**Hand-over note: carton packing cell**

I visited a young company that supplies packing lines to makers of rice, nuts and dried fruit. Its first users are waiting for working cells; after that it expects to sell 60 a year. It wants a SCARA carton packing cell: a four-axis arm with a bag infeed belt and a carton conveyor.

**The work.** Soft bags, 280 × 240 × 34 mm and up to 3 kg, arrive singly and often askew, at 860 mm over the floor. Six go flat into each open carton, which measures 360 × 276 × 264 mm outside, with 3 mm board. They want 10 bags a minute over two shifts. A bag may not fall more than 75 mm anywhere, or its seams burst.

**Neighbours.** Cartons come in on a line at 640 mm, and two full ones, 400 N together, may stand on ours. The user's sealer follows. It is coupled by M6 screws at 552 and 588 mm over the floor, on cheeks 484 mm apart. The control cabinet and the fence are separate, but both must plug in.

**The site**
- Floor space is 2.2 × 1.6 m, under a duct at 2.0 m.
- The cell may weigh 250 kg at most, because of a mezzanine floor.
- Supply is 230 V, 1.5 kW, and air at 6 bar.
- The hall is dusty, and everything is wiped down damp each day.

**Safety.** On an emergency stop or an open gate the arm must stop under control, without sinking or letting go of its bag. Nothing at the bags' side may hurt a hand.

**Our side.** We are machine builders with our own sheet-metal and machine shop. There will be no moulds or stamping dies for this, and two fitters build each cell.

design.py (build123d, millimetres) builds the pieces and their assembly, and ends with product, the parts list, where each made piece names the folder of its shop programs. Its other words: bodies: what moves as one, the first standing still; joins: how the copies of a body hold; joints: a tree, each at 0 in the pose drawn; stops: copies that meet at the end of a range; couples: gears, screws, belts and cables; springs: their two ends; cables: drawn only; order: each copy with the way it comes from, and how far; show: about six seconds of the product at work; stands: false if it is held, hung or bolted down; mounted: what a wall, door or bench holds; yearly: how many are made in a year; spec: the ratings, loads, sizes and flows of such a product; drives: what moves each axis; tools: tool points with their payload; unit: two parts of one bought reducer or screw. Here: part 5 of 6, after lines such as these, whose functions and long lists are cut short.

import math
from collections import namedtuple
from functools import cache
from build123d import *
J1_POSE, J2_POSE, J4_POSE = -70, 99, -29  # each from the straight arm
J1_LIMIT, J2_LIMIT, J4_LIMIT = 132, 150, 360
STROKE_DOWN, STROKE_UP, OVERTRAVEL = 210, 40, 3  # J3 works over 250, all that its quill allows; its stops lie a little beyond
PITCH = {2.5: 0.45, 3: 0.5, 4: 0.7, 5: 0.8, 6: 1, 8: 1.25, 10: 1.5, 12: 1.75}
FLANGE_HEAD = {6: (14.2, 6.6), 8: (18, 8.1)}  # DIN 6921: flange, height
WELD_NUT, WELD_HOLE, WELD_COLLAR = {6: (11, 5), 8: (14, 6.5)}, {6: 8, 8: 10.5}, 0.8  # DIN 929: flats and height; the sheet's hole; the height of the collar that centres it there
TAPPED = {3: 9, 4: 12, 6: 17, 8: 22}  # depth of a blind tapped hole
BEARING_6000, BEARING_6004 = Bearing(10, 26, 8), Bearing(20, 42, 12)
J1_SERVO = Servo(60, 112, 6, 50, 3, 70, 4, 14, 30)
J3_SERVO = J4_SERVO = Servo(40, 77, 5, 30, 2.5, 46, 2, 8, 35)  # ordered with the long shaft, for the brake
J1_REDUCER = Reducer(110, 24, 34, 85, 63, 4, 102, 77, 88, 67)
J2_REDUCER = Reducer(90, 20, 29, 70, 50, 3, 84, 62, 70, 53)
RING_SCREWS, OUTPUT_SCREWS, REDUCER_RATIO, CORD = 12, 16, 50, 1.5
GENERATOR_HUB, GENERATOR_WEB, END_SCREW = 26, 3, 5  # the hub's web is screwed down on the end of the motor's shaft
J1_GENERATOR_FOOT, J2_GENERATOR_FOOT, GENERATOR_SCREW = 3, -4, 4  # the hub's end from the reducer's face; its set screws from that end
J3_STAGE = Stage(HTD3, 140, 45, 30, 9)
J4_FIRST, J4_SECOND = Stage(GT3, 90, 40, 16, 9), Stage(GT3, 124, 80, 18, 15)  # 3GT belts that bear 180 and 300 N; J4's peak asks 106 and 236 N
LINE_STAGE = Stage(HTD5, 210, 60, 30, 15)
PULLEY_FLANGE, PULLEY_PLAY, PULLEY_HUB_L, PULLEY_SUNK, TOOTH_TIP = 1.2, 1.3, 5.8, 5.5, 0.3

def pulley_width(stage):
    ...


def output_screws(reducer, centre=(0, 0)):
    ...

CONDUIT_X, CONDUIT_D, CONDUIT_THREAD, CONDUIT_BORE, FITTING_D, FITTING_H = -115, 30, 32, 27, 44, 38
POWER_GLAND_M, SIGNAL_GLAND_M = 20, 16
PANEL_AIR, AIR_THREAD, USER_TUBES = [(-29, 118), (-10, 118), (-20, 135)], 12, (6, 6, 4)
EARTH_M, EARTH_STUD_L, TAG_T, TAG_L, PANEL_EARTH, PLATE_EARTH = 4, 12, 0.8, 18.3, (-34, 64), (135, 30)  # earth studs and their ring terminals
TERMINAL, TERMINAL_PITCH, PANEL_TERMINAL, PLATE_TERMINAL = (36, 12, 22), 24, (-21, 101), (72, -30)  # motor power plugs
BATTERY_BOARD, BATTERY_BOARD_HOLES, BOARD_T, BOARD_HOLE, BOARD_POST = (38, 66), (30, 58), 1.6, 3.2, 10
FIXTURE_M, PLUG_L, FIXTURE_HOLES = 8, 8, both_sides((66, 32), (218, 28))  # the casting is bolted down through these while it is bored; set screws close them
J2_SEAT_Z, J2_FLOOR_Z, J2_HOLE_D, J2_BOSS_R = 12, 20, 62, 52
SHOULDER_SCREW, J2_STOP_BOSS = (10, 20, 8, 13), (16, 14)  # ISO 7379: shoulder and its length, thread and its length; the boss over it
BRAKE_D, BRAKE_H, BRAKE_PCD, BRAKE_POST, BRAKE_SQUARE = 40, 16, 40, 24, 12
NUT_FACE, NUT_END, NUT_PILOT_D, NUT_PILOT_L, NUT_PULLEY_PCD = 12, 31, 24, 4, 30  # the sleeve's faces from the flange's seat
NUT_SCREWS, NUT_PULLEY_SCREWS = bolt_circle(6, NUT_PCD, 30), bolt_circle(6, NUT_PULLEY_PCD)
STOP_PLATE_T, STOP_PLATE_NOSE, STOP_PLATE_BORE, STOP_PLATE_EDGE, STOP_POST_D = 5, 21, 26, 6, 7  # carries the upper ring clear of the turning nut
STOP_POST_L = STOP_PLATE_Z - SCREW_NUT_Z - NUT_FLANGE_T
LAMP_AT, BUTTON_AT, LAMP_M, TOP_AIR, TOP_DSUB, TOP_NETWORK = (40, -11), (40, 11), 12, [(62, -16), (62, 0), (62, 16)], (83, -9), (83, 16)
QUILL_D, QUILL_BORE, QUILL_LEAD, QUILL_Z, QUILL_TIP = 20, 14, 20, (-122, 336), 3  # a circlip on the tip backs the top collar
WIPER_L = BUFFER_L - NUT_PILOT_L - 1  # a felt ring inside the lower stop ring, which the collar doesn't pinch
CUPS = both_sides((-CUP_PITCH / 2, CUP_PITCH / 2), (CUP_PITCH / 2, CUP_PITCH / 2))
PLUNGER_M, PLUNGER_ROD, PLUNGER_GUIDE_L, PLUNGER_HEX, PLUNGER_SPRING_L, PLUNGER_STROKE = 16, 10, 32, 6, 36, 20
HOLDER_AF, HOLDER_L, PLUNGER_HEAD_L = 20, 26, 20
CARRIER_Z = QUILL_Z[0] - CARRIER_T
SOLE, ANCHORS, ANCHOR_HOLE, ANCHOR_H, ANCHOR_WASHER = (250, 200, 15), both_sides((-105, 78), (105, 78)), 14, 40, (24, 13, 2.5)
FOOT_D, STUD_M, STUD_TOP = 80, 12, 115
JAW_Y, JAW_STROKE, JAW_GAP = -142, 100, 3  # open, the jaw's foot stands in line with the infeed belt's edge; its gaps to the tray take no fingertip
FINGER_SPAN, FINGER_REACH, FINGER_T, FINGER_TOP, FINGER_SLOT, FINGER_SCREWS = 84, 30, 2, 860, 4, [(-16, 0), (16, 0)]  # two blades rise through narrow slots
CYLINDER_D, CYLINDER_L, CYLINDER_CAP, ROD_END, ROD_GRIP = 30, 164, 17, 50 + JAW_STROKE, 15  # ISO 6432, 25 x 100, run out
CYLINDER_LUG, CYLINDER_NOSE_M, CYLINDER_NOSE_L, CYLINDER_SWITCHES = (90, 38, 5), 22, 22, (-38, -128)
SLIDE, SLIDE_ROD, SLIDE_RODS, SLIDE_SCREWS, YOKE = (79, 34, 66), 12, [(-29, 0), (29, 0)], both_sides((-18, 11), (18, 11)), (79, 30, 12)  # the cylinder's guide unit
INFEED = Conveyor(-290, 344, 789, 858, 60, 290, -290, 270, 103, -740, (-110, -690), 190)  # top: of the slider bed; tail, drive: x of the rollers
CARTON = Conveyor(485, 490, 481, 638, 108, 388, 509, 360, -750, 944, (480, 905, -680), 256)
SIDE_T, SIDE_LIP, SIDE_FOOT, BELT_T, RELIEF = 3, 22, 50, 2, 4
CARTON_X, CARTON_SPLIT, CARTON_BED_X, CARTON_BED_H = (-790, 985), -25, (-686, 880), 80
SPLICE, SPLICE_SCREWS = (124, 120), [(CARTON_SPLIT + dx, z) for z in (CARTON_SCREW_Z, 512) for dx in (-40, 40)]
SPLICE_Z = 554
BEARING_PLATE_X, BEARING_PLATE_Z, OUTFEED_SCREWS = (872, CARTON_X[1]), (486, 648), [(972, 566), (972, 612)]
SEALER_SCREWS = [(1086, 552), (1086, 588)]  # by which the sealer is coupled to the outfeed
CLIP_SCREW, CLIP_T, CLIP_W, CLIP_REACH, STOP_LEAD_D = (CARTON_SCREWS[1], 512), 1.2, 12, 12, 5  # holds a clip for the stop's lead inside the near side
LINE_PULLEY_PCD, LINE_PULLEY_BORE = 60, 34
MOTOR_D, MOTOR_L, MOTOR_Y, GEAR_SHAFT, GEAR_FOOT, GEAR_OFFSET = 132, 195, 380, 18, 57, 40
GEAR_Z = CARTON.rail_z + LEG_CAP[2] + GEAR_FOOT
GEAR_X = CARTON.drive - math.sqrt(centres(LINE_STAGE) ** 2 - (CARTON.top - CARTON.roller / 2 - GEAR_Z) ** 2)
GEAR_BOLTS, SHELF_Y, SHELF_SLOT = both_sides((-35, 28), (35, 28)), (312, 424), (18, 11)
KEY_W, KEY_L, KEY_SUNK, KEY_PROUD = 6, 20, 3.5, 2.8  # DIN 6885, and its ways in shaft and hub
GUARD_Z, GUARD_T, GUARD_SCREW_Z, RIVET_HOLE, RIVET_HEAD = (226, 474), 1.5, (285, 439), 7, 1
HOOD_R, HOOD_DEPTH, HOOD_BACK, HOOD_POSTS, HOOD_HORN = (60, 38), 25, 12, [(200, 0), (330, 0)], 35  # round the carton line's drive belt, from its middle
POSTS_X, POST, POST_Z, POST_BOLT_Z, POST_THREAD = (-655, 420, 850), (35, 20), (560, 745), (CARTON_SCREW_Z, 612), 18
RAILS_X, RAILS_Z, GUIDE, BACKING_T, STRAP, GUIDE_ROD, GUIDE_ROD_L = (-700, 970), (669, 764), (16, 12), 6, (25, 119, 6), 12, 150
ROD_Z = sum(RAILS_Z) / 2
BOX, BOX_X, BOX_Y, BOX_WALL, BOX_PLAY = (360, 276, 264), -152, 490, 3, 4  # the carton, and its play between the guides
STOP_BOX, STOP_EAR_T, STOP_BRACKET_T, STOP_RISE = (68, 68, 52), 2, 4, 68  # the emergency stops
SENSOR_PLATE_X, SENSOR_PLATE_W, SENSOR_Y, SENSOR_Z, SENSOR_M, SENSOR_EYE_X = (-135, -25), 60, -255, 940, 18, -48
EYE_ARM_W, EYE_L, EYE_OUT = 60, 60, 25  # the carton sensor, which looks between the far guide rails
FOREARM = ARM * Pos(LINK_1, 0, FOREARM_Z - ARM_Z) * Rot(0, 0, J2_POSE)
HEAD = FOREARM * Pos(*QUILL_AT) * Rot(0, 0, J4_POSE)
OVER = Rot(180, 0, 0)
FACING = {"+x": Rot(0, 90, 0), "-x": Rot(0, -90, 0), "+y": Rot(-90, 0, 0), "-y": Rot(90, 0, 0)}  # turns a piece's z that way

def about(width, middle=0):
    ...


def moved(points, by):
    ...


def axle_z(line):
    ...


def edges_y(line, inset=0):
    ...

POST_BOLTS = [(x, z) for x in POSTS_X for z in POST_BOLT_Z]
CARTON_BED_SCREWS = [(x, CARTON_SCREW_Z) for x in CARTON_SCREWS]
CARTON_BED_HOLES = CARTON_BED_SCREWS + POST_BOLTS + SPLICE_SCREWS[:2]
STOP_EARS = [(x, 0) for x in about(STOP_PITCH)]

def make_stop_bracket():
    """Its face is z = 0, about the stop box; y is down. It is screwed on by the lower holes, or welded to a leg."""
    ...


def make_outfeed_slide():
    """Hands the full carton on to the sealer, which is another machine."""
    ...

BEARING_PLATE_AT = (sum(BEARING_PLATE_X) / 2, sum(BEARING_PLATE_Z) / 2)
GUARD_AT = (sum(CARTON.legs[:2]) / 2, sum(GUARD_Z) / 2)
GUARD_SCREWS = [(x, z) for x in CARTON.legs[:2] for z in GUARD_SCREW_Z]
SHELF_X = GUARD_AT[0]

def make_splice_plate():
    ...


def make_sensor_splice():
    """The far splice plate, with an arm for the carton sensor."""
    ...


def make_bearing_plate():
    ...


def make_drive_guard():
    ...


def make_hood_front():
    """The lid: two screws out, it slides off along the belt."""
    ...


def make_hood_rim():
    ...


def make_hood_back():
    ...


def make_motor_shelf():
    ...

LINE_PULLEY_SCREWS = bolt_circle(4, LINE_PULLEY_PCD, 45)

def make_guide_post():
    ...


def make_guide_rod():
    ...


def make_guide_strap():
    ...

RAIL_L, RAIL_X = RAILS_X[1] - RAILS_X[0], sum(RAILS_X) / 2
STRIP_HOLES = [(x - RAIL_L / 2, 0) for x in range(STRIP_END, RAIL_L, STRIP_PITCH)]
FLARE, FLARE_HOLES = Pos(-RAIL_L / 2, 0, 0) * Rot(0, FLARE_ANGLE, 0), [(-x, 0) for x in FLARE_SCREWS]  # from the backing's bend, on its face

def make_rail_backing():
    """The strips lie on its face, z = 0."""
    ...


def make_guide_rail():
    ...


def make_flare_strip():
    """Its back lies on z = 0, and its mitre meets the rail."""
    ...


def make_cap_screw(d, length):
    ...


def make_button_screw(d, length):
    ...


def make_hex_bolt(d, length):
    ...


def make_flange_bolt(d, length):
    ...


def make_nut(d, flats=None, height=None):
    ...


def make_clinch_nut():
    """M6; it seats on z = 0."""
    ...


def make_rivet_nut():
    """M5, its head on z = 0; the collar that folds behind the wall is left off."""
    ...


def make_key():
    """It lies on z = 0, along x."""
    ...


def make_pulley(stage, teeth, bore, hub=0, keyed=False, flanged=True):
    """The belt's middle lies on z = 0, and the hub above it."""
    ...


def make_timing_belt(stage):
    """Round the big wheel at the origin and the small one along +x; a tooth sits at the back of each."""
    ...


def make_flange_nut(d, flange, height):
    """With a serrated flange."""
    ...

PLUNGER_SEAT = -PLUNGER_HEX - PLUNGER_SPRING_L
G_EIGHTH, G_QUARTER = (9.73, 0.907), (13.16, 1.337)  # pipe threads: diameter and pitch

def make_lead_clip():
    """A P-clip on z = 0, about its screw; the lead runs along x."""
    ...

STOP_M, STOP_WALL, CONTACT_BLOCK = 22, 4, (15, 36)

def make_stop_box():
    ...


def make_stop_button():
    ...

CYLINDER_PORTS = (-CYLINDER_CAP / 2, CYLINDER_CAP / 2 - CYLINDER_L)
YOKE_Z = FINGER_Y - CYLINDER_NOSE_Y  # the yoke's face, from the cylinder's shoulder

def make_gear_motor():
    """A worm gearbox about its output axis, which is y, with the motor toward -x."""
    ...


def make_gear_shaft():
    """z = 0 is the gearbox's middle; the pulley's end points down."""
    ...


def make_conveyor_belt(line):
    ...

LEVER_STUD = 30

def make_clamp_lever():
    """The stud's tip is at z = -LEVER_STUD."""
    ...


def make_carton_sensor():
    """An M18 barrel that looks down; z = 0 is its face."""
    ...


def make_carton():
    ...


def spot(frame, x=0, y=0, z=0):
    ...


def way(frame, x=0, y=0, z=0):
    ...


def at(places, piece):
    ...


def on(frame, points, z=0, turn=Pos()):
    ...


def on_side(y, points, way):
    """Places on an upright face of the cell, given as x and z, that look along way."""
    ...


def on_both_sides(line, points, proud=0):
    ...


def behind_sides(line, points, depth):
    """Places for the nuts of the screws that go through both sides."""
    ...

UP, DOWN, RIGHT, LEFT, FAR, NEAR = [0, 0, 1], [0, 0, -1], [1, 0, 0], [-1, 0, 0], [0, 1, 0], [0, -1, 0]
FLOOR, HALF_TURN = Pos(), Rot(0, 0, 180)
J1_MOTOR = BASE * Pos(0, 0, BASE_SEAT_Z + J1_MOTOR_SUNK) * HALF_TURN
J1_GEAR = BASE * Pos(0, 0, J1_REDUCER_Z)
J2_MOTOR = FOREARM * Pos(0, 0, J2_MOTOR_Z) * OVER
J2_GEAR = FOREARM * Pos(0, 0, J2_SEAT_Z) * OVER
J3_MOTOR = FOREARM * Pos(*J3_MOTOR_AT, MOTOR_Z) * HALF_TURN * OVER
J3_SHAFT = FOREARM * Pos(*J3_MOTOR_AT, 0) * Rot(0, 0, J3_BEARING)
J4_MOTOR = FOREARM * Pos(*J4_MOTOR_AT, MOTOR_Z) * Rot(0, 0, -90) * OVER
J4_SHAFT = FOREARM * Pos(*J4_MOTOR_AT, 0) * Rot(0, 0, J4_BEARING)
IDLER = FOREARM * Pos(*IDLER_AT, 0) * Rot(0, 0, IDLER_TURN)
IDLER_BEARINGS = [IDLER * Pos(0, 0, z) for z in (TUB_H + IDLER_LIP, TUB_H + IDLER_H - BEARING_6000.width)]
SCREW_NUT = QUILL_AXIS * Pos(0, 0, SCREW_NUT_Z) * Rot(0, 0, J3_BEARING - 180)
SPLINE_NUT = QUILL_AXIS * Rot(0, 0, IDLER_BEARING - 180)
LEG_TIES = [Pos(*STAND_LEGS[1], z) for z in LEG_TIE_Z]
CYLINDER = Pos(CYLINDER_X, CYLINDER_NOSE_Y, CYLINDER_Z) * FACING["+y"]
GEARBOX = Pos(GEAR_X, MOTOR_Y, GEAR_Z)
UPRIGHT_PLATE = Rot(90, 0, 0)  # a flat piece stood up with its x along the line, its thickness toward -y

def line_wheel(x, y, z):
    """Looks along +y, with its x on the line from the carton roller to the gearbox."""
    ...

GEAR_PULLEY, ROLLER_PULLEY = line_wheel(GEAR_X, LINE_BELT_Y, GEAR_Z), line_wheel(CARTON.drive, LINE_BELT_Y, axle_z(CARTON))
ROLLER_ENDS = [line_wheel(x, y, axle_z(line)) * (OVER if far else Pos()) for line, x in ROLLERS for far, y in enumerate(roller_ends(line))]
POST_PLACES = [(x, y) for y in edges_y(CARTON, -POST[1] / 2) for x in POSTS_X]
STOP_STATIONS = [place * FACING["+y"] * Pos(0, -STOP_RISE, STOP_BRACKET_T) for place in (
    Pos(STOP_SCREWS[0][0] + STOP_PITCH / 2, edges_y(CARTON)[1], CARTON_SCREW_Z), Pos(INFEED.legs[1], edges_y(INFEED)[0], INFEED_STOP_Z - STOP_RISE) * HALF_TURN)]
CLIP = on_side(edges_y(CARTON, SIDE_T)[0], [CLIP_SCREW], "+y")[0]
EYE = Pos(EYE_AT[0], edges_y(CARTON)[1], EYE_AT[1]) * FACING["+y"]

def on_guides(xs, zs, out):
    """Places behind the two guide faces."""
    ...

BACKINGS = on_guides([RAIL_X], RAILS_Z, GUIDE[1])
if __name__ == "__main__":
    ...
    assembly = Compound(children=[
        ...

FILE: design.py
        *at(behind_sides(CARTON, CARTON_BED_HOLES, 2 * SIDE_T) + behind_sides(CARTON, OUTFEED_SCREWS, 2 * SIDE_T) + behind_sides(CARTON, SPLICE_SCREWS[2:], SIDE_T)
            + behind_sides(CARTON, SEALER_SCREWS, 2 * SIDE_T), make_clinch_nut()),  # Clinch nut
        Pos(CARTON_SPLIT, edges_y(CARTON)[0], SPLICE_Z) * UPRIGHT_PLATE * make_splice_plate(),  # Splice plate-1
        Pos(CARTON_SPLIT, edges_y(CARTON, -SIDE_T)[1], SPLICE_Z) * UPRIGHT_PLATE * make_sensor_splice(),  # Sensor splice-1
        EYE * Pos(0, 0, -EYE_OUT) * make_carton_sensor(),  # Carton sensor-1
        *at([Pos(BEARING_PLATE_AT[0], y, BEARING_PLATE_AT[1]) * UPRIGHT_PLATE for y in (edges_y(CARTON)[0], edges_y(CARTON, -SIDE_T)[1])], make_bearing_plate()),  # Bearing plate
        *at(on_side(edges_y(CARTON)[0], CARTON_BED_SCREWS, "-y") + on_side(edges_y(CARTON)[1], CARTON_BED_SCREWS[2:], "+y"), make_button_screw(6, 12)),  # Side screw
        *at(STOP_STATIONS, make_stop_bracket()),  # Stop bracket
        *at(on(STOP_STATIONS[0], moved(STOP_EARS, (0, STOP_RISE))), make_button_screw(6, 16)),  # Stop bracket screw
        *at([place for station in STOP_STATIONS for place in on(station, STOP_EARS, STOP_EAR_T)], make_button_screw(6, 8)),  # Stop box screw
        *at(STOP_STATIONS, make_stop_box()),  # Stop box
        *at([station * Pos(0, 0, STOP_BOX[2]) for station in STOP_STATIONS], make_stop_button()),  # Stop button
        *at(on_both_sides(CARTON, SPLICE_SCREWS[:2], SIDE_T) + on_both_sides(CARTON, OUTFEED_SCREWS, SIDE_T), make_hex_bolt(6, 16)),  # Splice bolt
        *at(on_both_sides(CARTON, SPLICE_SCREWS[2:], SIDE_T), make_hex_bolt(6, 12)),  # Low splice bolt
        Pos(0, CARTON.y, 0) * make_outfeed_slide(),  # Outfeed slide-1
        *at(on_both_sides(CARTON, SEALER_SCREWS, -SIDE_T), make_button_screw(6, 12)),  # Sealer screw
        *at(on_side(edges_y(CARTON)[0], [CLIP_SCREW], "-y"), make_button_screw(6, 12)),  # Clip screw
        CLIP * make_lead_clip(),  # Lead clip-1
        CLIP * Pos(0, 0, CLIP_T) * make_flange_nut(6, FLANGE_HEAD[6][0], 6),  # Clip nut-1
        Pos((CARTON.tail + CARTON.drive) / 2, CARTON.roller_y, axle_z(CARTON)) * FACING["+y"] * make_conveyor_belt(CARTON),  # Carton belt-1
        Pos(SHELF_X, MOTOR_Y, CARTON.rail_z) * make_motor_shelf(),  # Motor shelf-1

        GEARBOX * make_gear_motor(),  # Gear motor-1
        line_wheel(GEAR_X, MOTOR_Y, GEAR_Z) * make_gear_shaft(),  # Gear shaft-1
        *at(on(Pos(GEAR_X, MOTOR_Y), GEAR_BOLTS, CARTON.rail_z, OVER), make_flange_bolt(8, 20)),  # Gear bolt
        GEAR_PULLEY * Pos(GEAR_SHAFT / 2 - KEY_SUNK, 0, PULLEY_HUB_L / 2) * FACING["+x"] * make_key(),  # Gear key-1
        GEAR_PULLEY * make_pulley(LINE_STAGE, LINE_STAGE.small, GEAR_SHAFT, 30, keyed=True),  # Gear pulley-1
        ROLLER_PULLEY * make_pulley(LINE_STAGE, LINE_STAGE.big, LINE_PULLEY_BORE),  # Roller pulley-1
        *at(on(ROLLER_PULLEY, LINE_PULLEY_SCREWS, PULLEY_SUNK - pulley_width(LINE_STAGE) / 2, OVER), make_cap_screw(5, 20)),  # Roller pulley screw
        ROLLER_PULLEY * make_timing_belt(LINE_STAGE),  # Line drive belt-1
        ROLLER_PULLEY * Pos(0, 0, HOOD_BACK) * make_hood_back(),  # Hood back-1
        ROLLER_PULLEY * Pos(0, 0, HOOD_BACK - HOOD_DEPTH) * make_hood_rim(),  # Hood rim-1
        ROLLER_PULLEY * Pos(0, 0, HOOD_BACK - HOOD_DEPTH - GUARD_T) * make_hood_front(),  # Hood front-1
        *at(on(ROLLER_PULLEY, HOOD_POSTS, HOOD_BACK - HOOD_DEPTH), make_nut(5, 8, HOOD_DEPTH)),  # Hood spacer
        *at(on(ROLLER_PULLEY, HOOD_POSTS, HOOD_BACK + SIDE_T) + on(ROLLER_PULLEY, HOOD_POSTS, HOOD_BACK - HOOD_DEPTH - GUARD_T, OVER), make_button_screw(5, 8)),  # Hood screw
        *at(on_side(edges_y(CARTON)[0], GUARD_SCREWS, "-y"), make_rivet_nut()),  # Rivet nut
        Pos(GUARD_AT[0], edges_y(CARTON)[0] - RIVET_HEAD, GUARD_AT[1]) * UPRIGHT_PLATE * make_drive_guard(),  # Drive guard-1
        *at(on_side(edges_y(CARTON)[0] - RIVET_HEAD - GUARD_T, GUARD_SCREWS, "-y"), make_button_screw(5, 16)),  # Guard screw
        *at(on(FLOOR, POST_PLACES, POST_Z[0]), make_guide_post()),  # Guide post
        *at(on_both_sides(CARTON, POST_BOLTS, POST[1]), make_hex_bolt(6, 35)),  # Post bolt
        *at(on(FLOOR, POST_PLACES, ROD_Z + GUIDE_ROD / 2 + LEVER_STUD), make_clamp_lever()),  # Clamp lever
        *at(on_guides([RAIL_X], RAILS_Z, 0), make_guide_rail()),  # Guide rail
        *at(BACKINGS, make_rail_backing()),  # Rail backing
        *at([backing * FLARE for backing in BACKINGS], make_flare_strip()),  # Flare strip
        *at([place for backing in BACKINGS for place in on(backing, STRIP_HOLES, BACKING_T)], make_button_screw(6, 16)),  # Strip screw
        *at([place for backing in BACKINGS for place in on(backing * FLARE, FLARE_HOLES, BACKING_T)], make_button_screw(6, 16)),  # Flare screw
        *at(on_guides(POSTS_X, [ROD_Z], GUIDE[1] + BACKING_T), make_guide_strap()),  # Guide strap
        *at(on_guides(POSTS_X, [ROD_Z], GUIDE[1] + BACKING_T + STRAP[2]), make_guide_rod()),  # Guide rod
        *at(on_guides(POSTS_X, RAILS_Z, GUIDE[1] + BACKING_T + STRAP[2]), make_cap_screw(5, 10)),  # Rail screw
        Pos(BOX_X, BOX_Y, CARTON.top + BELT_T) * make_carton(),  # Carton-1
    ])


# ================================================================ product
def each(name, first, last=None):
    """Copies 1 to first, or first to last."""
    return [f"{name}-{k}" for k in (range(first, last + 1) if last else range(1, first + 1))]


def one(*names):
    return [f"{name}-1" for name in names]


def made(material, finish, name, **more):
    return {"folder": name.lower().replace(" ", "_"), "material": material, "finish": finish, **more}


def unit(name, material, finish, grams, *threads, **more):
    return {"bought": name, "material": material, "finish": finish, "grams": grams, **({"threads": [t for group in threads for t in group]} if threads else {}), **more}


def tapped(d, z0, z1, places=((0, 0),), pitch=None, male=False):
    return [{"male": male, "d": d, "pitch": pitch or PITCH[d], "from": [x, y, z0], "to": [x, y, z1]} for x, y in places]


def threaded(d, z0, z1, pitch=None):
    return tapped(d, z0, z1, pitch=pitch, male=True)


def radial(z, bore, hub):
    return [{"male": False, "d": 4, "pitch": PITCH[4], "from": [x * bore / 2, y * bore / 2, z], "to": [x * hub / 2, y * hub / 2, z]} for x, y in ((1, 0), (0, 1))]


def lock_nut(name, d, pitch, height, grams, material="brass", finish="nickel"):
    return unit(name, material, finish, grams, tapped(d, 0, height, pitch=pitch))


def servo_pieces(axis, watts, newton_metres, amps, grams, *threads):
    name = f"{axis} AC servo motor {watts} W 230 V {amps} A, {newton_metres} N m, 6000 rpm, with shaft seal and {'safety-rated ' * (axis in ('J1', 'J2'))}23-bit absolute encoder"
    return {f"{axis} stator": unit(name, "aluminium", "dark grey paint", 0.7 * grams), f"{axis} rotor": unit(name, "steel", "bright steel", 0.24 * grams, *threads),
            f"{axis} encoder": unit(name, "PBT", "black plastic", 0.06 * grams)}


def o_ring(bore):
    return {"bought": f"ORING {bore}x{CORD}", "material": "rubber NBR"}


def flange_bolt(d, length, grams):
    return unit(f"hex flange bolt M{d} x {length}, DIN 6921, A2", "stainless steel A2", "stainless steel", grams, threaded(d, -2 * PITCH[d], -length))


def weld_nut(d, grams):
    return unit(f"hexagon weld nut DIN 929 M{d}", STAINLESS, "stainless steel", grams, tapped(d, -WELD_COLLAR, WELD_NUT[d][1] - WELD_COLLAR))


def reducer_pieces(axis, size, reducer, foot, rated, grams):
    name = f"strain wave reducer, high-torque hat unit {size} with crossed roller bearing and Oldham coupling, 50 to 1, {rated} N m"
    return {f"{axis} flexspline": unit(name, "alloy steel", "blackened steel", 0.5 * grams),
            f"{axis} circular spline": unit(name, "alloy steel", "bright steel", 0.36 * grams, tapped(reducer.screw, reducer.height, reducer.height - 2 * reducer.screw, output_screws(reducer))),
            f"{axis} wave generator": unit(name, "alloy steel", "bright steel", 0.14 * grams, radial(foot + GENERATOR_SCREW, J1_SERVO.shaft, GENERATOR_HUB)),
            f"{axis} flange seal": o_ring(reducer.ring_seal), f"{axis} output seal": o_ring(reducer.output_seal)}


def pulley(kind, stage, teeth, bore, hub, grams, keyed=False, flanged=True, steel=False):
    screws = [radial((pulley_width(stage) + PULLEY_HUB_L) / 2, bore, hub)[keyed:]] if hub else []
    name = f"{'flanged ' * flanged}toothed pulley {teeth}-{kind}-{stage.width}, low hub, finish-bored {bore} H7{', with keyway' * keyed}"
    return unit(name, "steel C45", "zinc steel", grams, *screws) if steel else unit(name, "aluminium 6061", "aluminium", grams, *screws)


def timing_belt(kind, stage, grams):
    return unit(f"timing belt {kind}, {stage.width} wide, endless, {stage.teeth * stage.profile.pitch} long, {stage.teeth} teeth", "rubber", "black rubber", grams, flexible=True)


WHITE, STAINLESS, ALUMINIUM = "#e9eaf0 paint", "stainless steel 304", "aluminium 6061-T6"
MADE = [
    ("aluminium A356", WHITE, ["Base", "Inner arm", "Forearm chassis"]),
    ("PA12", WHITE, ["Forearm cover", "Nut cover", "Battery cover", "Quill tube"]),
    ("aluminium 5052-H32", WHITE, ["Arm cap", "Belly plate"]),
    ("steel C45", WHITE, ["J1 flange"]),
    (ALUMINIUM, "aluminium", ["J2 flange", "Idler bracket", "Nut plate", "Screw pulley", "Spline pulley", "Carrier", "Take up block", "Outer spacer"]),
    ("aluminium 5052-H32", "aluminium", ["Rating plate"]),
    (ALUMINIUM, "black anodised aluminium", ["Hub"]),
    ("steel DC01", "zinc steel", ["Rear panel", "Bracket leg", "Socket plate"]),
    ("mild steel S235", "zinc steel", ["J3 motor plate", "J4 motor plate", "Stop plate"]),
    ("steel C45", "blackened steel", ["Idler shaft", "Brake hub", "Inner spacer"]),
    ("steel C45", "nickel", ["Collar"]),
    ("TPU", "black plastic", ["J1 stop", "J2 stop", "Stop ring"]),
    ("HDPE", "#58c896 plastic", ["Guide rail", "Flare strip"]),
    ("FR4", "green", ["Battery board", "Forearm board"]),
    (STAINLESS, "brushed stainless steel", [
        "Sole plate", "Column", "Long gusset", "Short gusset", "Head box", "Head web", "Top plate", "Stand leg", "Long rail", "Short rail", "Stand plug", "Table top", "Tray prop", "Runner", "Tray", "Jaw",
        "Jaw finger", "Cylinder lug", "Infeed leg", "Guard leg", "Carton leg", "Leg plug", "Leg cap", "Infeed tie", "Carton tie", "Infeed near side", "Infeed far side", "Infeed bed",
        "Infeed roller", "Carton roller", "Infeed roller cap", "Carton roller cap", "Infeed axle", "Carton axle", "Drive axle",
        "Sensor bridge", "Sensor bracket", "Near tail side", "Far tail side", "Near head side", "Far head side", "Carton bed", "Splice plate", "Sensor splice", "Bearing plate", "Outfeed slide",
        "Motor shelf", "Drive guard", "Hood front", "Hood rim", "Hood back", "Guide post", "Rail backing", "Guide strap", "Guide rod", "Nip guard", "Stop bracket", "Axle spacer", "Infeed nip guard"])]
ARM_FASTENERS = {  # every screw in a link, pulley or collar goes in with medium threadlocker
    "ISO4762 M2.5x4": ["Socket screw"], "ISO4762 M3x8": ["Cover screw"], "ISO4762 M3x16": ["Collar screw", "Nut pulley screw", "J2 output screw"], "ISO4762 M3x20": ["Brake screw"], "ISO4762 M3x25": ["J2 ring screw"],
    "ISO4762 M4x10": ["Small motor screw", "Bracket screw"], "ISO4762 M4x12": ["Large motor screw", "Housing screw"], "ISO4762 M4x16": ["Nut plate screw", "Hub screw", "J1 output screw", "J2 flange screw"],
    "ISO4762 M4x30": ["Ejector screw"], "ISO4762 M4x45": ["Stop plate screw"], "ISO4762 M4x50": ["J1 ring screw"], "ISO4762 M5x12": ["Shaft end screw"], "ISO4762 M5x16": ["Hub clamp screw"],
    "ISO4762 M8x16": ["Stop screw"], "ISO4762 M8x20": ["Foot screw"], "ISO7380 M3x6": ["Battery screw", "Board screw", "Cap screw"],
    "ISO7380 M3x10": ["Base plug screw"], "ISO7380 M3x12": ["Forearm plug screw"], "ISO7380 M4x8": ["Belly screw", "Keeper screw"], "ISO7380 M4x10": ["Panel screw"],
    "ISO4026 M4x5": ["Pulley screw"], "ISO4026 M4x6": ["Generator screw"], "ISO4026 M8x8": ["Fixture plug", "Grease plug"], "ISO7040 M8": ["Idler nut"], "ISO2338 6x16": ["Foot dowel"], "ISO2338 4x12": ["Nut dowel"],
    "BEARING 6000": ["Idler inner ring", "Idler outer ring"], "BEARING 6004": ["Roller inner ring", "Roller outer ring"]}
CELL_FASTENERS = {
    "ISO4017 M6x8": ["Sensor bolt"], "ISO4017 M6x12": ["Low splice bolt"], "ISO4017 M6x16": ["Splice bolt", "Block bolt"], "ISO4017 M6x35": ["Post bolt"], "ISO4017 M8x16": ["Bed bolt"],
    "ISO4017 M8x20": ["Axle bolt", "Bridge bolt"], "ISO4017 M8x40": ["Spacer bolt"], "ISO7089 M12": ["Anchor washer"], "ISO4032 M12": ["Anchor nut"], "ISO4035 M12": ["Foot nut"], "ISO4035 M10x1.25": ["Rod nut"],
    "ISO4762 M4x10": ["Column screw"], "ISO4762 M5x10": ["Rail screw"], "ISO4762 M5x16": ["Slide screw"], "ISO4762 M5x20": ["Roller pulley screw"], "ISO4762 M6x40": ["Take up screw"],
    "ISO7380 M5x8": ["Hood screw"], "ISO7380 M5x16": ["Guard screw"], "ISO7380 M6x8": ["Stop box screw"], "ISO7380 M6x12": ["Side screw", "Finger screw", "Sealer screw", "Clip screw"],
    "ISO7380 M6x16": ["Stop bracket screw", "Strip screw", "Flare screw"]}
SPLINE_SET = f"rotary ball screw spline 20 x 20, {QUILL_Z[1] - QUILL_Z[0]} long, bore 14, with both nuts in their support bearings"
WASHER_SCREW = "hexagon socket cap screw M4 x 16, 8.8, with a captive hardened washer 9 x 0.8, ISO 10644"
BRAKE_UNIT = "spring-applied brake 0.5 N m, 24 V 6 W, square hub 12"
PLUNGER = f"spring plunger for vacuum cups, M16 x 1, stroke 20, cup holder {HOLDER_L} long, G1/4 to G1/8"
CUP = "bellows bag cup 60, four folds, soft lip, G1/4, 60 N, with filter screen"
PUSH_IN, EJECTOR_UNIT = "push-in elbow G1/8 for 6 mm tube", "vacuum ejector with silencer, self-acting blow-off and vacuum switch 24 V 20 mA set to -40 kPa, 6 bar, -85 kPa, 40 l/min, two 6 mm outlets"
CYLINDER_UNIT, FOOT = "air cylinder ISO 6432, bore 25, stroke 100, 295 N at 6 bar, with two reed switches 24 V", "dome levelling foot M12 with anchor holes, base 80, 500 kg"
SLIDE_UNIT = "guide unit for an ISO 6432 cylinder of bore 25, stroke 100, two 12 mm rods in plain bushes"
DRUM, GEAR_MOTOR = "drum motor 60 x 290, crowned, 90 W 3 x 230 V 0.45 A, 1 m/s, 2.5 N m", "worm gear motor 180 W 3 x 230 V 1 A, size 40, 20 to 1, 67 rpm, 19 N m"
NUT_THREADS = tapped(3, -NUT_FACE, TAPPED[3] - NUT_FACE, NUT_PULLEY_SCREWS)
SHAFT_THREAD = tapped(END_SCREW, J1_SERVO.shaft_l, J1_SERVO.shaft_l - TAPPED[4])
pieces = {
    **{name: made(material, finish, name) for material, finish, names in MADE for name in names},
    **{name: {"bought": size} for size, names in ARM_FASTENERS.items() for name in names},
    **{name: {"bought": size, "material": "stainless steel A2", "finish": "stainless steel"} for size, names in CELL_FASTENERS.items() for name in names},
    **{name: {"bought": size, "material": "hardened stainless steel A286", "finish": "stainless steel"} for name, size in (("Clinch nut", "CLINCH M6"), ("Earth stud", "STUD M4x12"), ("Nip stud", "STUD M6x12"))},  # harder than 304 sheet
    **servo_pieces("J1", 400, 1.27, 2.8, 1300, SHAFT_THREAD), **servo_pieces("J2", 200, 0.64, 1.6, 950, SHAFT_THREAD),
    **servo_pieces("J3", 100, 0.32, 1.1, 500), **servo_pieces("J4", 100, 0.32, 1.1, 500),
    **reducer_pieces("J1", 25, J1_REDUCER, J1_GENERATOR_FOOT, 51, 1500), **reducer_pieces("J2", 20, J2_REDUCER, J2_GENERATOR_FOOT, 33, 900),
    "Motor seal": o_ring(J1_SERVO.spigot), "J2 pilot seal": o_ring(J2_HOLE_D),
    "J2 stop screw": unit("shoulder screw 10 x 20, M8, ISO 7379, 12.9", "alloy steel 12.9", "blackened steel", 26.6, threaded(SHOULDER_SCREW[2], -2.8, -SHOULDER_SCREW[3])),
    "Plate screw": unit(WASHER_SCREW, "steel 8.8", "zinc steel", 2.4, threaded(4, -2 * PITCH[4], -16)), "Plate washer": unit(WASHER_SCREW, "hardened steel", "zinc steel", 0.3),
    "Runner bolt": flange_bolt(6, 16, 7), "Leg bolt": flange_bolt(6, 16, 7), "Gear bolt": flange_bolt(8, 20, 16),
    "Floor anchor": unit("stud of a bonded floor anchor M12", "stainless steel A2", "stainless steel", 35, threaded(12, 0, ANCHOR_H)),  # its length in the concrete is left off
    "Rivet nut": unit("blind rivet nut M5, flat head, sheet 0.5-3, A2", "stainless steel A2", "stainless steel", 2, tapped(5, -6.5, -12)),
    "Gear key": unit("parallel key DIN6885 A 6 x 6 x 20, steel C45", "steel C45", "bright steel", 5.3),
    "Earth tag": unit("cranked crimp lug for an M4 stud and 2.5 mm2 wire", "copper, tinned", "tin", 0.8), "Earth nut": lock_nut("serrated flange nut M4, A2", EARTH_M, PITCH[4], 4.6, 1.3, "stainless steel A2", "stainless steel"),
    "J3 motor pulley": pulley("HTD 3M", J3_STAGE, J3_STAGE.small, J3_SERVO.shaft, 18, 22), "J4 motor pulley": pulley("3GT", J4_FIRST, J4_FIRST.small, J4_SERVO.shaft, 18, 21, steel=True),
    "Idler wheel": pulley("3GT", J4_FIRST, J4_FIRST.big, BEARING_6000.bore, 20, 37, flanged=False), "Idler pinion": pulley("3GT", J4_SECOND, J4_SECOND.small, BEARING_6000.bore, 20, 31, steel=True),
    "Gear pulley": pulley("HTD 5M", LINE_STAGE, LINE_STAGE.small, GEAR_SHAFT, 30, 210, keyed=True, steel=True), "Roller pulley": pulley("HTD 5M", LINE_STAGE, LINE_STAGE.big, LINE_PULLEY_BORE, 0, 300),
    "J3 belt": timing_belt("HTD 3M", J3_STAGE, 9), "J4 first belt": timing_belt("3GT", J4_FIRST, 6), "J4 second belt": timing_belt("3GT", J4_SECOND, 13), "Line drive belt": timing_belt("HTD 5M", LINE_STAGE, 55),
    "Brake": unit(BRAKE_UNIT, "steel", "zinc steel", 110), "Brake disc": unit(BRAKE_UNIT, "friction lining", "black", 5),
    "Brake post": unit("hexagon standoff M3 x 24, male and female", "steel", "zinc steel", 4, threaded(3, 0, -4.5), tapped(3, BRAKE_POST, BRAKE_POST - 7)),
    "Stop post": unit(f"round spacer {STOP_POST_D} x 4.3 x {STOP_POST_L}", "steel", "zinc steel", 4.9),
    "Board post": unit("hexagon standoff M3 x 10, male and female", "brass", "brass", 1.6, threaded(3, 0, -4), tapped(3, BOARD_POST, BOARD_POST - 7)),
    "Wiper": unit(f"felt ring 24 x 18 x {WIPER_L}, oiled", "felt", "black", 0.3), "Quill plug": unit("push-in plug for a 14 mm bore", "rubber", "black rubber", 2.4),
    "Quill": unit(SPLINE_SET, "bearing steel", "bright steel", 555), "Nut housing": unit(SPLINE_SET, "bearing steel", "bright steel", 270),
    "Screw nut": unit(SPLINE_SET, "bearing steel", "bright steel", 330, NUT_THREADS), "Spline nut": unit(SPLINE_SET, "bearing steel", "bright steel", 330, NUT_THREADS),
    "Conduit fitting": unit("swivel conduit fitting M32 x 1.5 for 30 mm conduit", "PA6", "black plastic", 38, threaded(CONDUIT_THREAD, 0, -12, 1.5)),
    "Conduit nut": lock_nut("lock nut M32 x 1.5", CONDUIT_THREAD, 1.5, 5, 18),
    "Power gland": unit("gland M20 x 1.5 for 12 mm cable", "PA6", "black plastic", 12, threaded(POWER_GLAND_M, 0, -9, 1.5)), "Power gland nut": lock_nut("lock nut M20 x 1.5", POWER_GLAND_M, 1.5, 4, 6),
    "Signal gland": unit("gland M16 x 1.5 for 9 mm cable", "PA6", "black plastic", 8, threaded(SIGNAL_GLAND_M, 0, -8, 1.5)), "Signal gland nut": lock_nut("lock nut M16 x 1.5", SIGNAL_GLAND_M, 1.5, 4, 4),
    "Air bulkhead": unit("push-in bulkhead union M12 x 1 for 6 mm tube", "brass", "nickel", 16, threaded(AIR_THREAD, 0, -12, 1)),
    "Elbow bulkhead": unit("push-in bulkhead elbow M12 x 1 for 6 mm tube", "brass", "dark grey plastic", 20, threaded(AIR_THREAD, 0, 11, 1)),
    "Small bulkhead": unit("push-in bulkhead union M12 x 1 for 4 mm tube", "brass", "nickel", 15, threaded(AIR_THREAD, 0, -12, 1)),
    "Small elbow": unit("push-in bulkhead elbow M12 x 1 for 4 mm tube", "brass", "dark grey plastic", 19, threaded(AIR_THREAD, 0, 11, 1)),
    "Network socket": unit("M12 network socket, 8 poles, keyed", "brass", "nickel", 14, threaded(AIR_THREAD, 0, -12, 1)),
    "Lamp": unit("signal lamp M12, 24 V 20 mA, yellow", "PC", "#f0d020 plastic", 6, threaded(LAMP_M, 0, -12, 1)),
    "Brake button": unit("push button M12, 24 V 2 A, momentary", "brass", "black plastic", 8, threaded(LAMP_M, 0, -12, 1)),
    "Panel nut": lock_nut("lock nut M12 x 1", AIR_THREAD, 1, 4, 2),
    "User socket": unit("D-sub socket, shell E, 15 ways", "steel", "dark grey plastic", 8),
    "Power plug": unit("keyed motor power plug and socket, 20 ways, 400 V 9 A", "PBT-GF30 V0", "white plastic", 16, tapped(3, 0, 8, [(x, 0) for x in about(TERMINAL_PITCH)])),
    "Battery": unit("lithium cell ER14505 3.6 V with leads and keyed plug", "steel", "violet plastic", 19),
    "Battery pad": unit("self-adhesive foam strip 14 x 4", "foam", "black foam", 0.2), "Snap bush": unit("cable snap bush for a 10 mm hole", "PA6", "black plastic", 0.3),
    "Hood spacer": lock_nut("hexagon spacer M5 x 25, female", 5, PITCH[5], HOOD_DEPTH, 7, "stainless steel", "stainless steel"),
    **{name: lock_nut("serrated flange nut M6, A2", 6, PITCH[6], 6, 3.3, "stainless steel A2", "stainless steel") for name in ("Nip nut", "Clip nut")},
    "Lead clip": unit("P-clip for a 5 mm cable, 12 wide, hole for M6", "stainless steel", "stainless steel", 2.5),
    "Plunger guide": unit(PLUNGER, "brass", "nickel", 45, threaded(PLUNGER_M, 0, PLUNGER_GUIDE_L, 1)),
    "Plunger stem": unit(PLUNGER, "aluminium", "nickel", 50, tapped(G_EIGHTH[0], PLUNGER_GUIDE_L + PLUNGER_HEAD_L, PLUNGER_GUIDE_L + PLUNGER_HEAD_L - 8, pitch=G_EIGHTH[1]),
                         tapped(G_QUARTER[0], PLUNGER_SEAT - HOLDER_L, PLUNGER_SEAT - HOLDER_L + 11, pitch=G_QUARTER[1])),
    "Plunger spring": unit(PLUNGER, "stainless spring steel", "stainless steel", 3), "Plunger nut": lock_nut("lock nut M16 x 1", PLUNGER_M, 1, 6, 6),
    "Cup fitting": unit(CUP, "aluminium", "black anodised aluminium", 11, threaded(G_QUARTER[0], 0, 9, G_QUARTER[1])),
    "Bellows": unit(CUP, "TPU", "#c8e040 rubber", 20), "Cup lip": unit(CUP, "silicone", "#2f6cc0 rubber", 9),
    "Elbow": unit(PUSH_IN, "PBT", "black plastic", 11, threaded(G_EIGHTH[0], 0, -6, G_EIGHTH[1])),
    "Throttle": unit("push-in elbow G1/8 for 6 mm tube, with exhaust throttle", "PBT", "black plastic", 14, threaded(G_EIGHTH[0], 0, -6, G_EIGHTH[1])),
    "Ejector": unit(EJECTOR_UNIT, "PBT", "black plastic", 55), "Hose union": unit("push-in straight union for 6 mm tube", "PBT", "#2f5cc0 plastic", 5),
    **{name: unit("cable tie 4.8 x 200", "PA6", "white plastic", 1, flexible=True) for name in ("Cable tie", "Leg tie")},
    "Valve island": unit("valve island 24 V 3 W, two 3/2 and one 5/2 solenoid valves in two pressure zones, 6 mm ports", "aluminium", "dark grey plastic", 320),
    "Dump valve": unit("monitored safety exhaust valve 24 V 2 W, vents when dead, with soft start and a locking regulator set to 1.5 bar, 6 mm ports", "aluminium", "dark grey plastic", 240),
    "Regulator": unit("filter regulator with shut-off and gauge, 10 bar in, 5.5 bar out, 8 mm ports", "zinc", "dark grey plastic", 260),
    "Junction box": unit("terminal box 76 x 150 x 70, IP65, with glands, earth stud, a keyed M12 socket for the safety gate and a keyed 64-pole socket, 400 V 16 A", "aluminium", "#b9bcc2 paint", 900),
    "Stop box": unit("box for a 22 mm stop button, with ears and gland", "PC", "#f0d020 plastic", 120, tapped(STOP_M, STOP_BOX[2], STOP_BOX[2] - STOP_WALL, pitch=1)),
    "Stop button": unit("latching emergency stop button 40, two break contacts, 24 V 2 A", "PC", "#c8201c plastic", 45, threaded(STOP_M, 0, -12, 1)),
    **{name: unit("retaining ring for a 20 mm shaft, DIN 471, stainless", "stainless spring steel", "stainless steel", 1.3, flexible=True) for name in ("Circlip", "Quill circlip")},
    "Cylinder": unit(CYLINDER_UNIT, "stainless steel", "stainless steel", 213, threaded(CYLINDER_NOSE_M, 0, CYLINDER_NOSE_L, 1.5),
                     [{"male": False, "d": G_EIGHTH[0], "pitch": G_EIGHTH[1], "from": [0, CYLINDER_D / 2, z], "to": [0, CYLINDER_D / 2 - 7, z]} for z in CYLINDER_PORTS]),
    "Piston rod": unit(CYLINDER_UNIT, "stainless steel", "chrome", 137, threaded(10, ROD_END, ROD_END - 22, 1.25)),
    "Slide housing": unit(SLIDE_UNIT, "aluminium", "aluminium", 370, tapped(CYLINDER_NOSE_M, CYLINDER_LUG[2], CYLINDER_NOSE_L, pitch=1.5), tapped(5, CYLINDER_LUG[2], CYLINDER_LUG[2] + TAPPED[6], SLIDE_SCREWS)),
    "Slide yoke": unit(SLIDE_UNIT, "stainless steel", "stainless steel", 560, tapped(10, ROD_END - ROD_GRIP, ROD_END + 3, pitch=1.25), tapped(6, YOKE_Z, YOKE_Z - YOKE[2], FINGER_SCREWS)),
    "Foot pad": unit(FOOT, "PA6", "black plastic", 75), "Foot stud": unit(FOOT, "stainless steel", "stainless steel", 95, threaded(STUD_M, 41, STUD_TOP)),
    "Leg weld nut": weld_nut(6, 3), "Bed weld nut": weld_nut(8, 6),
    "Drum shell": unit(DRUM, "stainless steel", "stainless steel", 1500),
    "Drum stator": unit(DRUM, "steel", "stainless steel", 2600),
    "Gear motor": unit(GEAR_MOTOR, "aluminium", "#b9bcc2 paint", 6200, tapped(8, -GEAR_FOOT, 16 - GEAR_FOOT, GEAR_BOLTS)),
    "Gear shaft": unit(GEAR_MOTOR, "steel", "bright steel", 700),
    "Infeed belt": unit("conveyor belt, green PVC on polyester, 2 x 270, endless", "PVC", "#2e8b5e rubber", 1200, flexible=True),  # a new one is hot-spliced in place
    "Carton belt": unit("conveyor belt, white PVC on polyester, 2 x 360, endless", "PVC", "#eeeeee rubber", 3200, flexible=True),
    "Bag sensor": unit("photoelectric sensor M18, right-angle optics, 24 V 30 mA, with M12 plug", "brass", "nickel", 60, threaded(SENSOR_M, -12, 55, 1)),
    "Carton sensor": unit("photoelectric sensor M18, diffuse, range 150, 24 V 30 mA, with M12 plug", "brass", "nickel", 55, threaded(SENSOR_M, 0, EYE_L, 1)),
    "Sensor nut": lock_nut("lock nut M18 x 1", SENSOR_M, 1, 4, 8),
    "Clamp lever": unit("clamping lever M8 x 30, lever 63", "zinc", "black paint", 75, threaded(8, 0, -LEVER_STUD)),
    "Carton": unit("open carton 360 x 276 x 264", "card", "#c9a66f card", 380, prop=True),
}

CUP_BODIES = {f"cup {k}": [f"{name}-{k}" for name in ("Plunger stem", "Cup fitting", "Bellows", "Cup lip", "Elbow")] for k in range(1, 5)}
bodies = {
    "frame": one("Base"),
    "J1 rotor": one("J1 rotor", "J1 wave generator", "Shaft end screw") + each("Generator screw", 2),
    "inner arm": one("Inner arm", "J1 circular spline", "J1 output seal", "J2 circular spline", "J2 output seal", "Arm cap", "Belly plate", "J1 stop")
    + each("J1 output screw", OUTPUT_SCREWS) + each("J2 output screw", OUTPUT_SCREWS) + each("Cap screw", 3) + each("Belly screw", 6) + each("Grease plug", 2) + ["Stop screw-3", "Cable tie-3"],
    "J2 rotor": one("J2 rotor", "J2 wave generator") + each("Generator screw", 3, 4) + ["Shaft end screw-2"],
    "forearm": one("Forearm chassis", "J2 flexspline", "J2 flange seal", "J2 flange", "J2 stator", "J2 encoder", "J2 stop", "J2 stop screw", "J3 motor plate", "J4 motor plate", "J3 stator", "J3 encoder",
                   "J4 stator", "J4 encoder", "Stop plate", "Idler bracket", "Outer spacer", "J3 belt", "J4 first belt", "J4 second belt", "Nut plate", "Forearm board", "Socket plate", "Conduit nut",
                   "Lamp", "Brake button", "Small elbow", "J2 pilot seal", "Forearm cover", "Nut cover", "Quill tube")
    + [f"{name}-2" for name in ("Conduit fitting", "User socket", "Network socket", "Power plug", "Snap bush", "Motor seal", "Earth stud", "Earth tag", "Earth nut", "Stop ring")] + ["Cable tie-4"]
    + each("Large motor screw", 5, 8) + each("J2 ring screw", RING_SCREWS) + each("J2 flange screw", 4) + each("Plate screw", 10) + each("Plate washer", 10) + each("Fixture plug", len(FIXTURE_HOLES)) + each("Forearm plug screw", 2)
    + each("Small motor screw", 4) + each("Brake", 2) + each("Brake post", 6) + each("Brake screw", 6) + each("Idler outer ring", 2) + each("Keeper screw", 2) + each("Nut plate screw", 4) + each("Nut housing", 2)
    + each("Nut dowel", 2) + each("Stop post", 4) + each("Stop plate screw", 4) + each("Housing screw", 8) + each("Board post", 5, 8) + each("Board screw", 5, 8) + each("Bracket leg", 2) + each("Bracket screw", 4) + each("Elbow bulkhead", 2) + each("Panel nut", 5, 10)
    + each("Socket screw", 3, 4) + each("Cover screw", 7),
    "J3 rotor": one("J3 rotor", "J3 motor pulley", "Brake hub", "Brake disc") + each("Pulley screw", 2) + ["Pulley screw-10"],
    "screw nut": one("Screw nut", "Screw pulley") + each("Nut pulley screw", 6),
    "J4 rotor": one("J4 rotor", "J4 motor pulley") + each("Pulley screw", 3, 4) + ["Brake hub-2", "Brake disc-2", "Pulley screw-11"],
    "idler": one("Idler shaft", "Idler wheel", "Idler pinion", "Inner spacer", "Idler nut") + each("Idler inner ring", 2) + each("Pulley screw", 5, 8),
    "spline nut": one("Spline nut", "Spline pulley", "Stop ring", "Wiper") + each("Nut pulley screw", 7, 12),
    "quill": one("Quill", "Quill circlip", "Quill plug", "Hub", "Hub clamp screw", "Carrier") + each("Collar", 2) + each("Collar screw", 2) + each("Hub screw", 3) + each("Plunger guide", 4) + each("Plunger spring", 4)
    + each("Plunger nut", 4) + each("Ejector", 2) + each("Ejector screw", 4) + each("Hose union", 2),
    **CUP_BODIES,
    "jaw": one("Jaw", "Jaw finger", "Piston rod", "Rod nut", "Slide yoke") + each("Finger screw", 2),
    "infeed drum": one("Drum shell"),
    "infeed tail": one("Infeed roller") + each("Infeed roller cap", 2) + each("Roller outer ring", 2),
    "carton tail": one("Carton roller") + each("Carton roller cap", 2) + each("Roller outer ring", 3, 4),
    "carton head": ["Carton roller-2", "Roller pulley-1"] + each("Carton roller cap", 3, 4) + each("Roller outer ring", 5, 6) + each("Roller pulley screw", 4),
    "gear shaft": one("Gear shaft", "Gear key", "Gear pulley") + ["Pulley screw-9"],
}


def hinge(name, on_body, moves, frame, axis=UP, limit=None, pose=0):
    return {"name": name, "type": "hinge", "on": on_body, "moves": moves, "at": spot(frame), "axis": axis, **({"range": [-limit - pose, limit - pose]} if limit else {})}


J3_RANGE = [-STROKE_DOWN - OVERTRAVEL, STROKE_UP + OVERTRAVEL]
joints = [
    hinge("J1", "frame", "inner arm", J1_GEAR, limit=J1_LIMIT, pose=J1_POSE),
    hinge("J2", "inner arm", "forearm", J2_GEAR, limit=J2_LIMIT, pose=J2_POSE),
    hinge("J4", "forearm", "spline nut", SPLINE_NUT, limit=J4_LIMIT, pose=J4_POSE),  # the arm's own range; with this head's hoses it is taught within half a turn each way
    {"name": "J3", "type": "slide", "on": "spline nut", "moves": "quill", "at": spot(SPLINE_NUT), "axis": UP, "range": J3_RANGE},
    hinge("J1 motor", "frame", "J1 rotor", J1_MOTOR),
    hinge("J2 motor", "forearm", "J2 rotor", J2_MOTOR),
    hinge("J3 nut", "forearm", "screw nut", SCREW_NUT),
    hinge("J3 motor", "forearm", "J3 rotor", J3_MOTOR),
    hinge("J4 idler", "forearm", "idler", IDLER_BEARINGS[0]),
    hinge("J4 motor", "forearm", "J4 rotor", J4_MOTOR),
    *[{"name": f"plunger {k}", "type": "slide", "on": "quill", "moves": f"cup {k}", "at": spot(HEAD, x, y, CARRIER_Z), "axis": UP, "range": [0, PLUNGER_STROKE]} for k, (x, y) in enumerate(CUPS, 1)],
    {"name": "squaring jaw", "type": "slide", "on": "frame", "moves": "jaw", "at": spot(CYLINDER), "axis": FAR, "range": [-JAW_STROKE, 0]},
    hinge("infeed", "frame", "infeed drum", Pos(INFEED.drive, INFEED.y, axle_z(INFEED)), FAR),
    hinge("infeed tail roller", "frame", "infeed tail", ROLLER_ENDS[0], FAR),
    hinge("carton line", "frame", "gear shaft", GEARBOX, FAR),
    hinge("carton head roller", "frame", "carton head", ROLLER_ENDS[4], FAR),
    hinge("carton tail roller", "frame", "carton tail", ROLLER_ENDS[2], FAR),
]


def pairs(kind, firsts, seconds):
    """A join for each of the first copies, to the second of the same place in its list, or to the only one."""
    return [[a, b, kind] for a, b in zip(firsts, seconds * len(firsts) if len(seconds) == 1 else seconds)]


def twice(copies):
    return [copy for copy in copies for _ in range(2)]


INFEED_LEGS = each("Infeed leg", 4)
CARTON_LEGS = ["Guard leg-1", "Carton leg-1", "Guard leg-2", *each("Carton leg", 2, 4)]
LEG_SIDES = twice(one("Infeed near side", "Infeed far side") * 2 + one("Near head side", "Far head side") * 2 + one("Near tail side", "Far tail side"))
BED_NUTS = 2 * len(CARTON_BED_HOLES)

joins = [  # the stainless welds are TIG; the weld nuts are projection-welded
    *pairs("weld", one("Column") + each("Long gusset", 2) + each("Short gusset", 2), one("Sole plate")),
    *pairs("weld", one("Head box") + each("Long gusset", 2) + each("Short gusset", 2), one("Column")), *pairs("weld", one("Top plate") + each("Head web", 2), one("Head box")),
    *pairs("press", each("Foot dowel", 2), one("Top plate")),
    *pairs("weld", each("Long rail", 4) * 2, twice(["Stand leg-1", "Stand leg-3"]) + twice(["Stand leg-2", "Stand leg-4"])),
    *pairs("weld", each("Short rail", 4) * 2, twice(each("Stand leg", 4))), *pairs("weld", each("Stand plug", 4), each("Stand leg", 4)),
    *pairs("weld", ["Long rail-2", "Long rail-4", "Short rail-2", "Short rail-4"] + each("Tray prop", 4), one("Table top")),
    *pairs("weld", each("Runner", 2) + one("Cylinder lug"), one("Tray")), ["Jaw finger-1", "Jaw-1", "weld"], ["Stop bracket-2", "Infeed leg-3", "weld"],
    *pairs("weld", each("Leg plug", 10), INFEED_LEGS + CARTON_LEGS), *pairs("weld", each("Leg cap", 10), INFEED_LEGS + CARTON_LEGS),
    *pairs("weld", twice(each("Infeed tie", 2) + each("Carton tie", 3)), INFEED_LEGS + CARTON_LEGS), *pairs("weld", each("Carton tie", 2), one("Motor shelf")),
    *pairs("weld", each("Leg weld nut", 20), LEG_SIDES), *pairs("weld", each("Bed weld nut", 8), one("Infeed bed")), *pairs("press", each("Nip stud", 8), one("Carton bed") * 4 + one("Infeed bed") * 4),
    *pairs("press", each("Clinch nut", BED_NUTS + 12), one("Carton bed") * BED_NUTS + one("Outfeed slide") * 4 + one("Near tail side", "Near head side", "Far tail side", "Far head side") + one("Outfeed slide") * 4),
    *pairs("crimp", each("Rivet nut", 4), twice(each("Guard leg", 2))), *pairs("press", each("Earth stud", 4), one("Rear panel", "J3 motor plate", "Infeed far side", "Near head side")),
    *pairs("weld", each("Infeed roller cap", 2) + each("Carton roller cap", 4), twice(one("Infeed roller") + each("Carton roller", 2))),
    *pairs("press", each("Roller outer ring", 6), each("Infeed roller cap", 2) + each("Carton roller cap", 4)),
    *pairs("weld", each("Guide rod", 6), each("Guide strap", 6)), *pairs("weld", one("Hood rim", "Motor shelf"), one("Hood back")),
    *pairs("press", each("Snap bush", 2), one("Rear panel", "J4 motor plate")),  # they snap in
    ["Battery pad-1", "Rear panel-1", "glue"], *pairs("weld", each("Bracket leg", 2), one("Socket plate")),
    *pairs("press", each("Idler inner ring", 2), one("Idler shaft")), *pairs("press", each("Nut dowel", 2), one("Forearm chassis")),
    *pairs("glue", each("Stop ring", 2) + one("J1 stop", "Rating plate", "Wiper", "Quill tube"), one("Spline nut", "Stop plate") + ["Stop screw-3", "Base-1", "Stop ring-1", "Forearm cover-1"]),
    ["Quill plug-1", "Quill-1", "press"],
    *pairs("clamp", each("Collar", 2) + one("Hub"), one("Quill")),
    *pairs("tie", each("Leg tie", len(LEG_TIES)), ["Stand leg-2"]),
    ["Carton-1", "Carton belt-1", "rests"], ["Carton belt-1", "Carton bed-1", "rests"],
]


def put(copies, come, travel=60, **more):
    return {"put": one(copies) if isinstance(copies, str) else copies, "from": come, "travel": travel, **more}


def first(*names):
    return {"put": one(*names)}


def aside(name, steps, come, travel):
    """Built on the bench, then brought in as one."""
    return [{"group": name, "steps": steps}, put([f"@{name}"], come, travel)]


def set_screw_steps(name, number, frame):
    return [put([f"{name}-{number}"], way(frame, 1), 30), put([f"{name}-{number + 1}"], way(frame, 0, 1), 30)]


def feet_steps(first_foot, last_foot):
    return [step for k in range(first_foot, last_foot + 1) for step in aside(f"foot {k}", [{"put": [f"Foot pad-{k}", f"Foot stud-{k}"]}, put([f"Foot nut-{k}"], UP, 90)], DOWN, 80)]


def leg_frame(tie, legs, number):
    ends = (number, number + 1)
    return [{"put": [tie]}, put(legs[:1], NEAR), put(legs[1:], FAR), put([f"Leg plug-{k}" for k in ends], DOWN), put([f"Leg cap-{k}" for k in ends], UP)]


def roller(tube, caps, number, axle, *more):
    """The caps are welded in and their seats bored true to the tube; then axle, bearings and circlips."""
    rings = [[f"Roller inner ring-{k}", f"Roller outer ring-{k}"] for k in (number, number + 1)]
    return [{"put": [tube]}, put(caps[:1], NEAR), put(caps[1:], FAR), put(axle, NEAR, 520), put(rings[0], NEAR, 100), put(rings[1], FAR, 100),
            put([f"Circlip-{number}"], NEAR, 90), put([f"Circlip-{number + 1}"], FAR, 90), *more]


def take_up(number):
    return [put([f"Take up block-{number}"], NEAR if number % 2 else FAR), put([f"Take up screw-{number}"], RIGHT if number < 3 else LEFT)]


def earth_steps(number, stud_from):
    other = [-v for v in stud_from]
    return [put([f"Earth stud-{number}"], stud_from, 30), put([f"Earth tag-{number}"], other, 30), put([f"Earth nut-{number}"], other, 30)]


def stop_steps(number, come):
    return [put([f"Stop box-{number}"], come), put(each("Stop box screw", 2 * number - 1, 2 * number), come), put([f"Stop button-{number}"], come)]


def side_nuts(first_nut, last_nut, come):
    return put(each("Clinch nut", first_nut, last_nut), come, 30)


def side(name, nuts, come, *more):
    return aside(name.lower(), [first(name), put([f"Leg weld nut-{k}" for k in nuts], UP, 30), *more], come, 120)


PEDESTAL_STEPS = [
    first("Sole plate"), put("Column", UP), put(["Long gusset-1"], RIGHT), put(["Long gusset-2"], LEFT), put(["Short gusset-1"], FAR), put(["Short gusset-2"], NEAR), put("Head box", UP),
    put(["Head web-1"], LEFT, 80), put(["Head web-2"], RIGHT, 80), put("Top plate", UP), put(each("Floor anchor", 4), UP), put(each("Anchor washer", 4), UP), put(each("Anchor nut", 4), UP),
    put(each("Foot dowel", 2), UP), put(one("Valve island", "Dump valve", "Regulator", "Junction box"), FAR), put(each("Column screw", 8), FAR, 100)]
PANEL_STEPS = [
    first("Rear panel"), *earth_steps(1, LEFT), put(one("Power gland", "Signal gland", "Network socket", "User socket", "Small bulkhead") + each("Air bulkhead", 2), LEFT),
    put(one("Power gland nut", "Signal gland nut") + each("Panel nut", 4), RIGHT), put(each("Socket screw", 2), LEFT), put("Power plug", RIGHT), put(each("Base plug screw", 2), LEFT),
    put("Snap bush", RIGHT), put("Battery pad", LEFT), put(each("Board post", 4), RIGHT), put("Battery board", RIGHT), put(each("Board screw", 4), RIGHT),
    *aside("battery box", [first("Battery cover"), put("Battery", RIGHT)], LEFT, 40), put(each("Battery screw", 2), LEFT)]
J1_STEPS = [
    first("J1 flange"), put("Motor seal", DOWN), put(one("J1 stator", "J1 encoder", "J1 rotor"), DOWN), put(each("Large motor screw", 4), DOWN, 130), put("J1 wave generator", UP),
    put("Shaft end screw", UP), *set_screw_steps("Generator screw", 1, J1_MOTOR), put("J1 flange seal", UP), put(one("J1 flexspline", "J1 circular spline"), UP)]
ELBOW_STEPS = [
    first("Forearm chassis"), put(each("Fixture plug", len(FIXTURE_HOLES)), DOWN), put(each("Nut dowel", 2), UP), put("J2 flange seal", DOWN), put(one("J2 flexspline", "J2 circular spline"), DOWN), put(each("J2 ring screw", RING_SCREWS), DOWN),
    *aside("buffer", [first("J2 stop screw"), put("J2 stop", UP)], DOWN, 40)]
J2_STEPS = [
    first("J2 flange"), put(["Motor seal-2"], UP), put(one("J2 stator", "J2 encoder", "J2 rotor"), UP), put(each("Large motor screw", 5, 8), UP, 110), put("J2 wave generator", DOWN),
    put(["Shaft end screw-2"], DOWN), *set_screw_steps("Generator screw", 3, J2_MOTOR)]
IDLER_STEPS = [
    first("Idler bracket"), put(one("Idler inner ring", "Idler outer ring"), UP), put("Outer spacer", UP), put("Inner spacer", UP), put(["Idler inner ring-2", "Idler outer ring-2"], UP),
    put(each("Keeper screw", 2), UP), put("Idler shaft", DOWN), put("Idler nut", UP), put("Idler wheel", DOWN), *set_screw_steps("Pulley screw", 5, IDLER),
    put("Idler pinion", DOWN), *set_screw_steps("Pulley screw", 7, IDLER)]


def brake_steps(number, shaft, belt):
    """The belt is hung on its pulley before the brake closes it in."""
    posts = (3 * number - 2, 3 * number)
    return [put([f"Brake hub-{number}"], DOWN), put([f"Pulley screw-{9 + number}"], way(shaft, 1), 30), put(belt, DOWN), put(each("Brake post", *posts), DOWN),
            put([f"Brake-{number}", f"Brake disc-{number}"], DOWN), put(each("Brake screw", *posts), DOWN)]


J4_STEPS = [
    first("J4 motor plate"), put(["Power plug-2", "Snap bush-2"], UP), put(each("Forearm plug screw", 2), DOWN), put(one("J4 stator", "J4 encoder", "J4 rotor"), UP), put(each("Small motor screw", 3, 4), UP, 90),
    put("J4 motor pulley", DOWN), *set_screw_steps("Pulley screw", 3, J4_SHAFT), *brake_steps(2, J4_SHAFT, "J4 first belt")]
J3_STEPS = [
    first("J3 motor plate"), *earth_steps(2, DOWN), put(one("J3 stator", "J3 encoder", "J3 rotor"), UP), put(each("Small motor screw", 2), UP, 90), put("J3 motor pulley", DOWN), *set_screw_steps("Pulley screw", 1, J3_SHAFT),
    *brake_steps(1, J3_SHAFT, "J3 belt")]
DRIVE_STEPS = [  # in a bench jig that holds the three plates and the open loops, in plain view; the plates go in slid forward, with slack belts, and are drawn back: idler, J4, J3
    *J4_STEPS, *aside("idler unit", IDLER_STEPS, UP, 80), put("J4 second belt", DOWN), *aside("J3 unit", J3_STEPS, way(FOREARM, 0, -1), 130)]
QUILL_STEPS = [
    first("Nut plate"), put(one("Nut housing", "Screw nut", "Quill"), UP, 220), put(each("Housing screw", 2), UP), put("Screw pulley", DOWN, 200), put(each("Nut pulley screw", 6), DOWN),
    put(each("Stop post", 4), UP), put("Stop plate", UP, 260), put(each("Stop plate screw", 4), UP), put(["Stop ring-2"], UP, 260)]
BRACKET_STEPS = [
    first("Socket plate"), put(each("Bracket leg", 2), DOWN), put(["Conduit fitting-2", "Lamp-1", "Brake button-1", "User socket-2", "Network socket-2"], UP),
    put(one("Conduit nut") + each("Panel nut", 8, 10), DOWN, 140), put(each("Socket screw", 3, 4), UP), put(each("Elbow bulkhead", 2) + one("Small elbow"), DOWN, 140), put(each("Panel nut", 5, 7), UP)]
HEAD_STEPS = [
    first("Carrier"), put("Hub", DOWN), put(each("Hub screw", 3), DOWN),
    *[step for k in range(1, 5) for step in (
        put([f"Plunger guide-{k}", f"Plunger stem-{k}", f"Plunger spring-{k}"], DOWN, 80), put([f"Plunger nut-{k}"], UP), put([f"Elbow-{k}"], UP),
        put([f"Cup fitting-{k}", f"Bellows-{k}", f"Cup lip-{k}"], DOWN))],
    put(each("Ejector", 2), UP, 90), put(each("Ejector screw", 4), UP)]
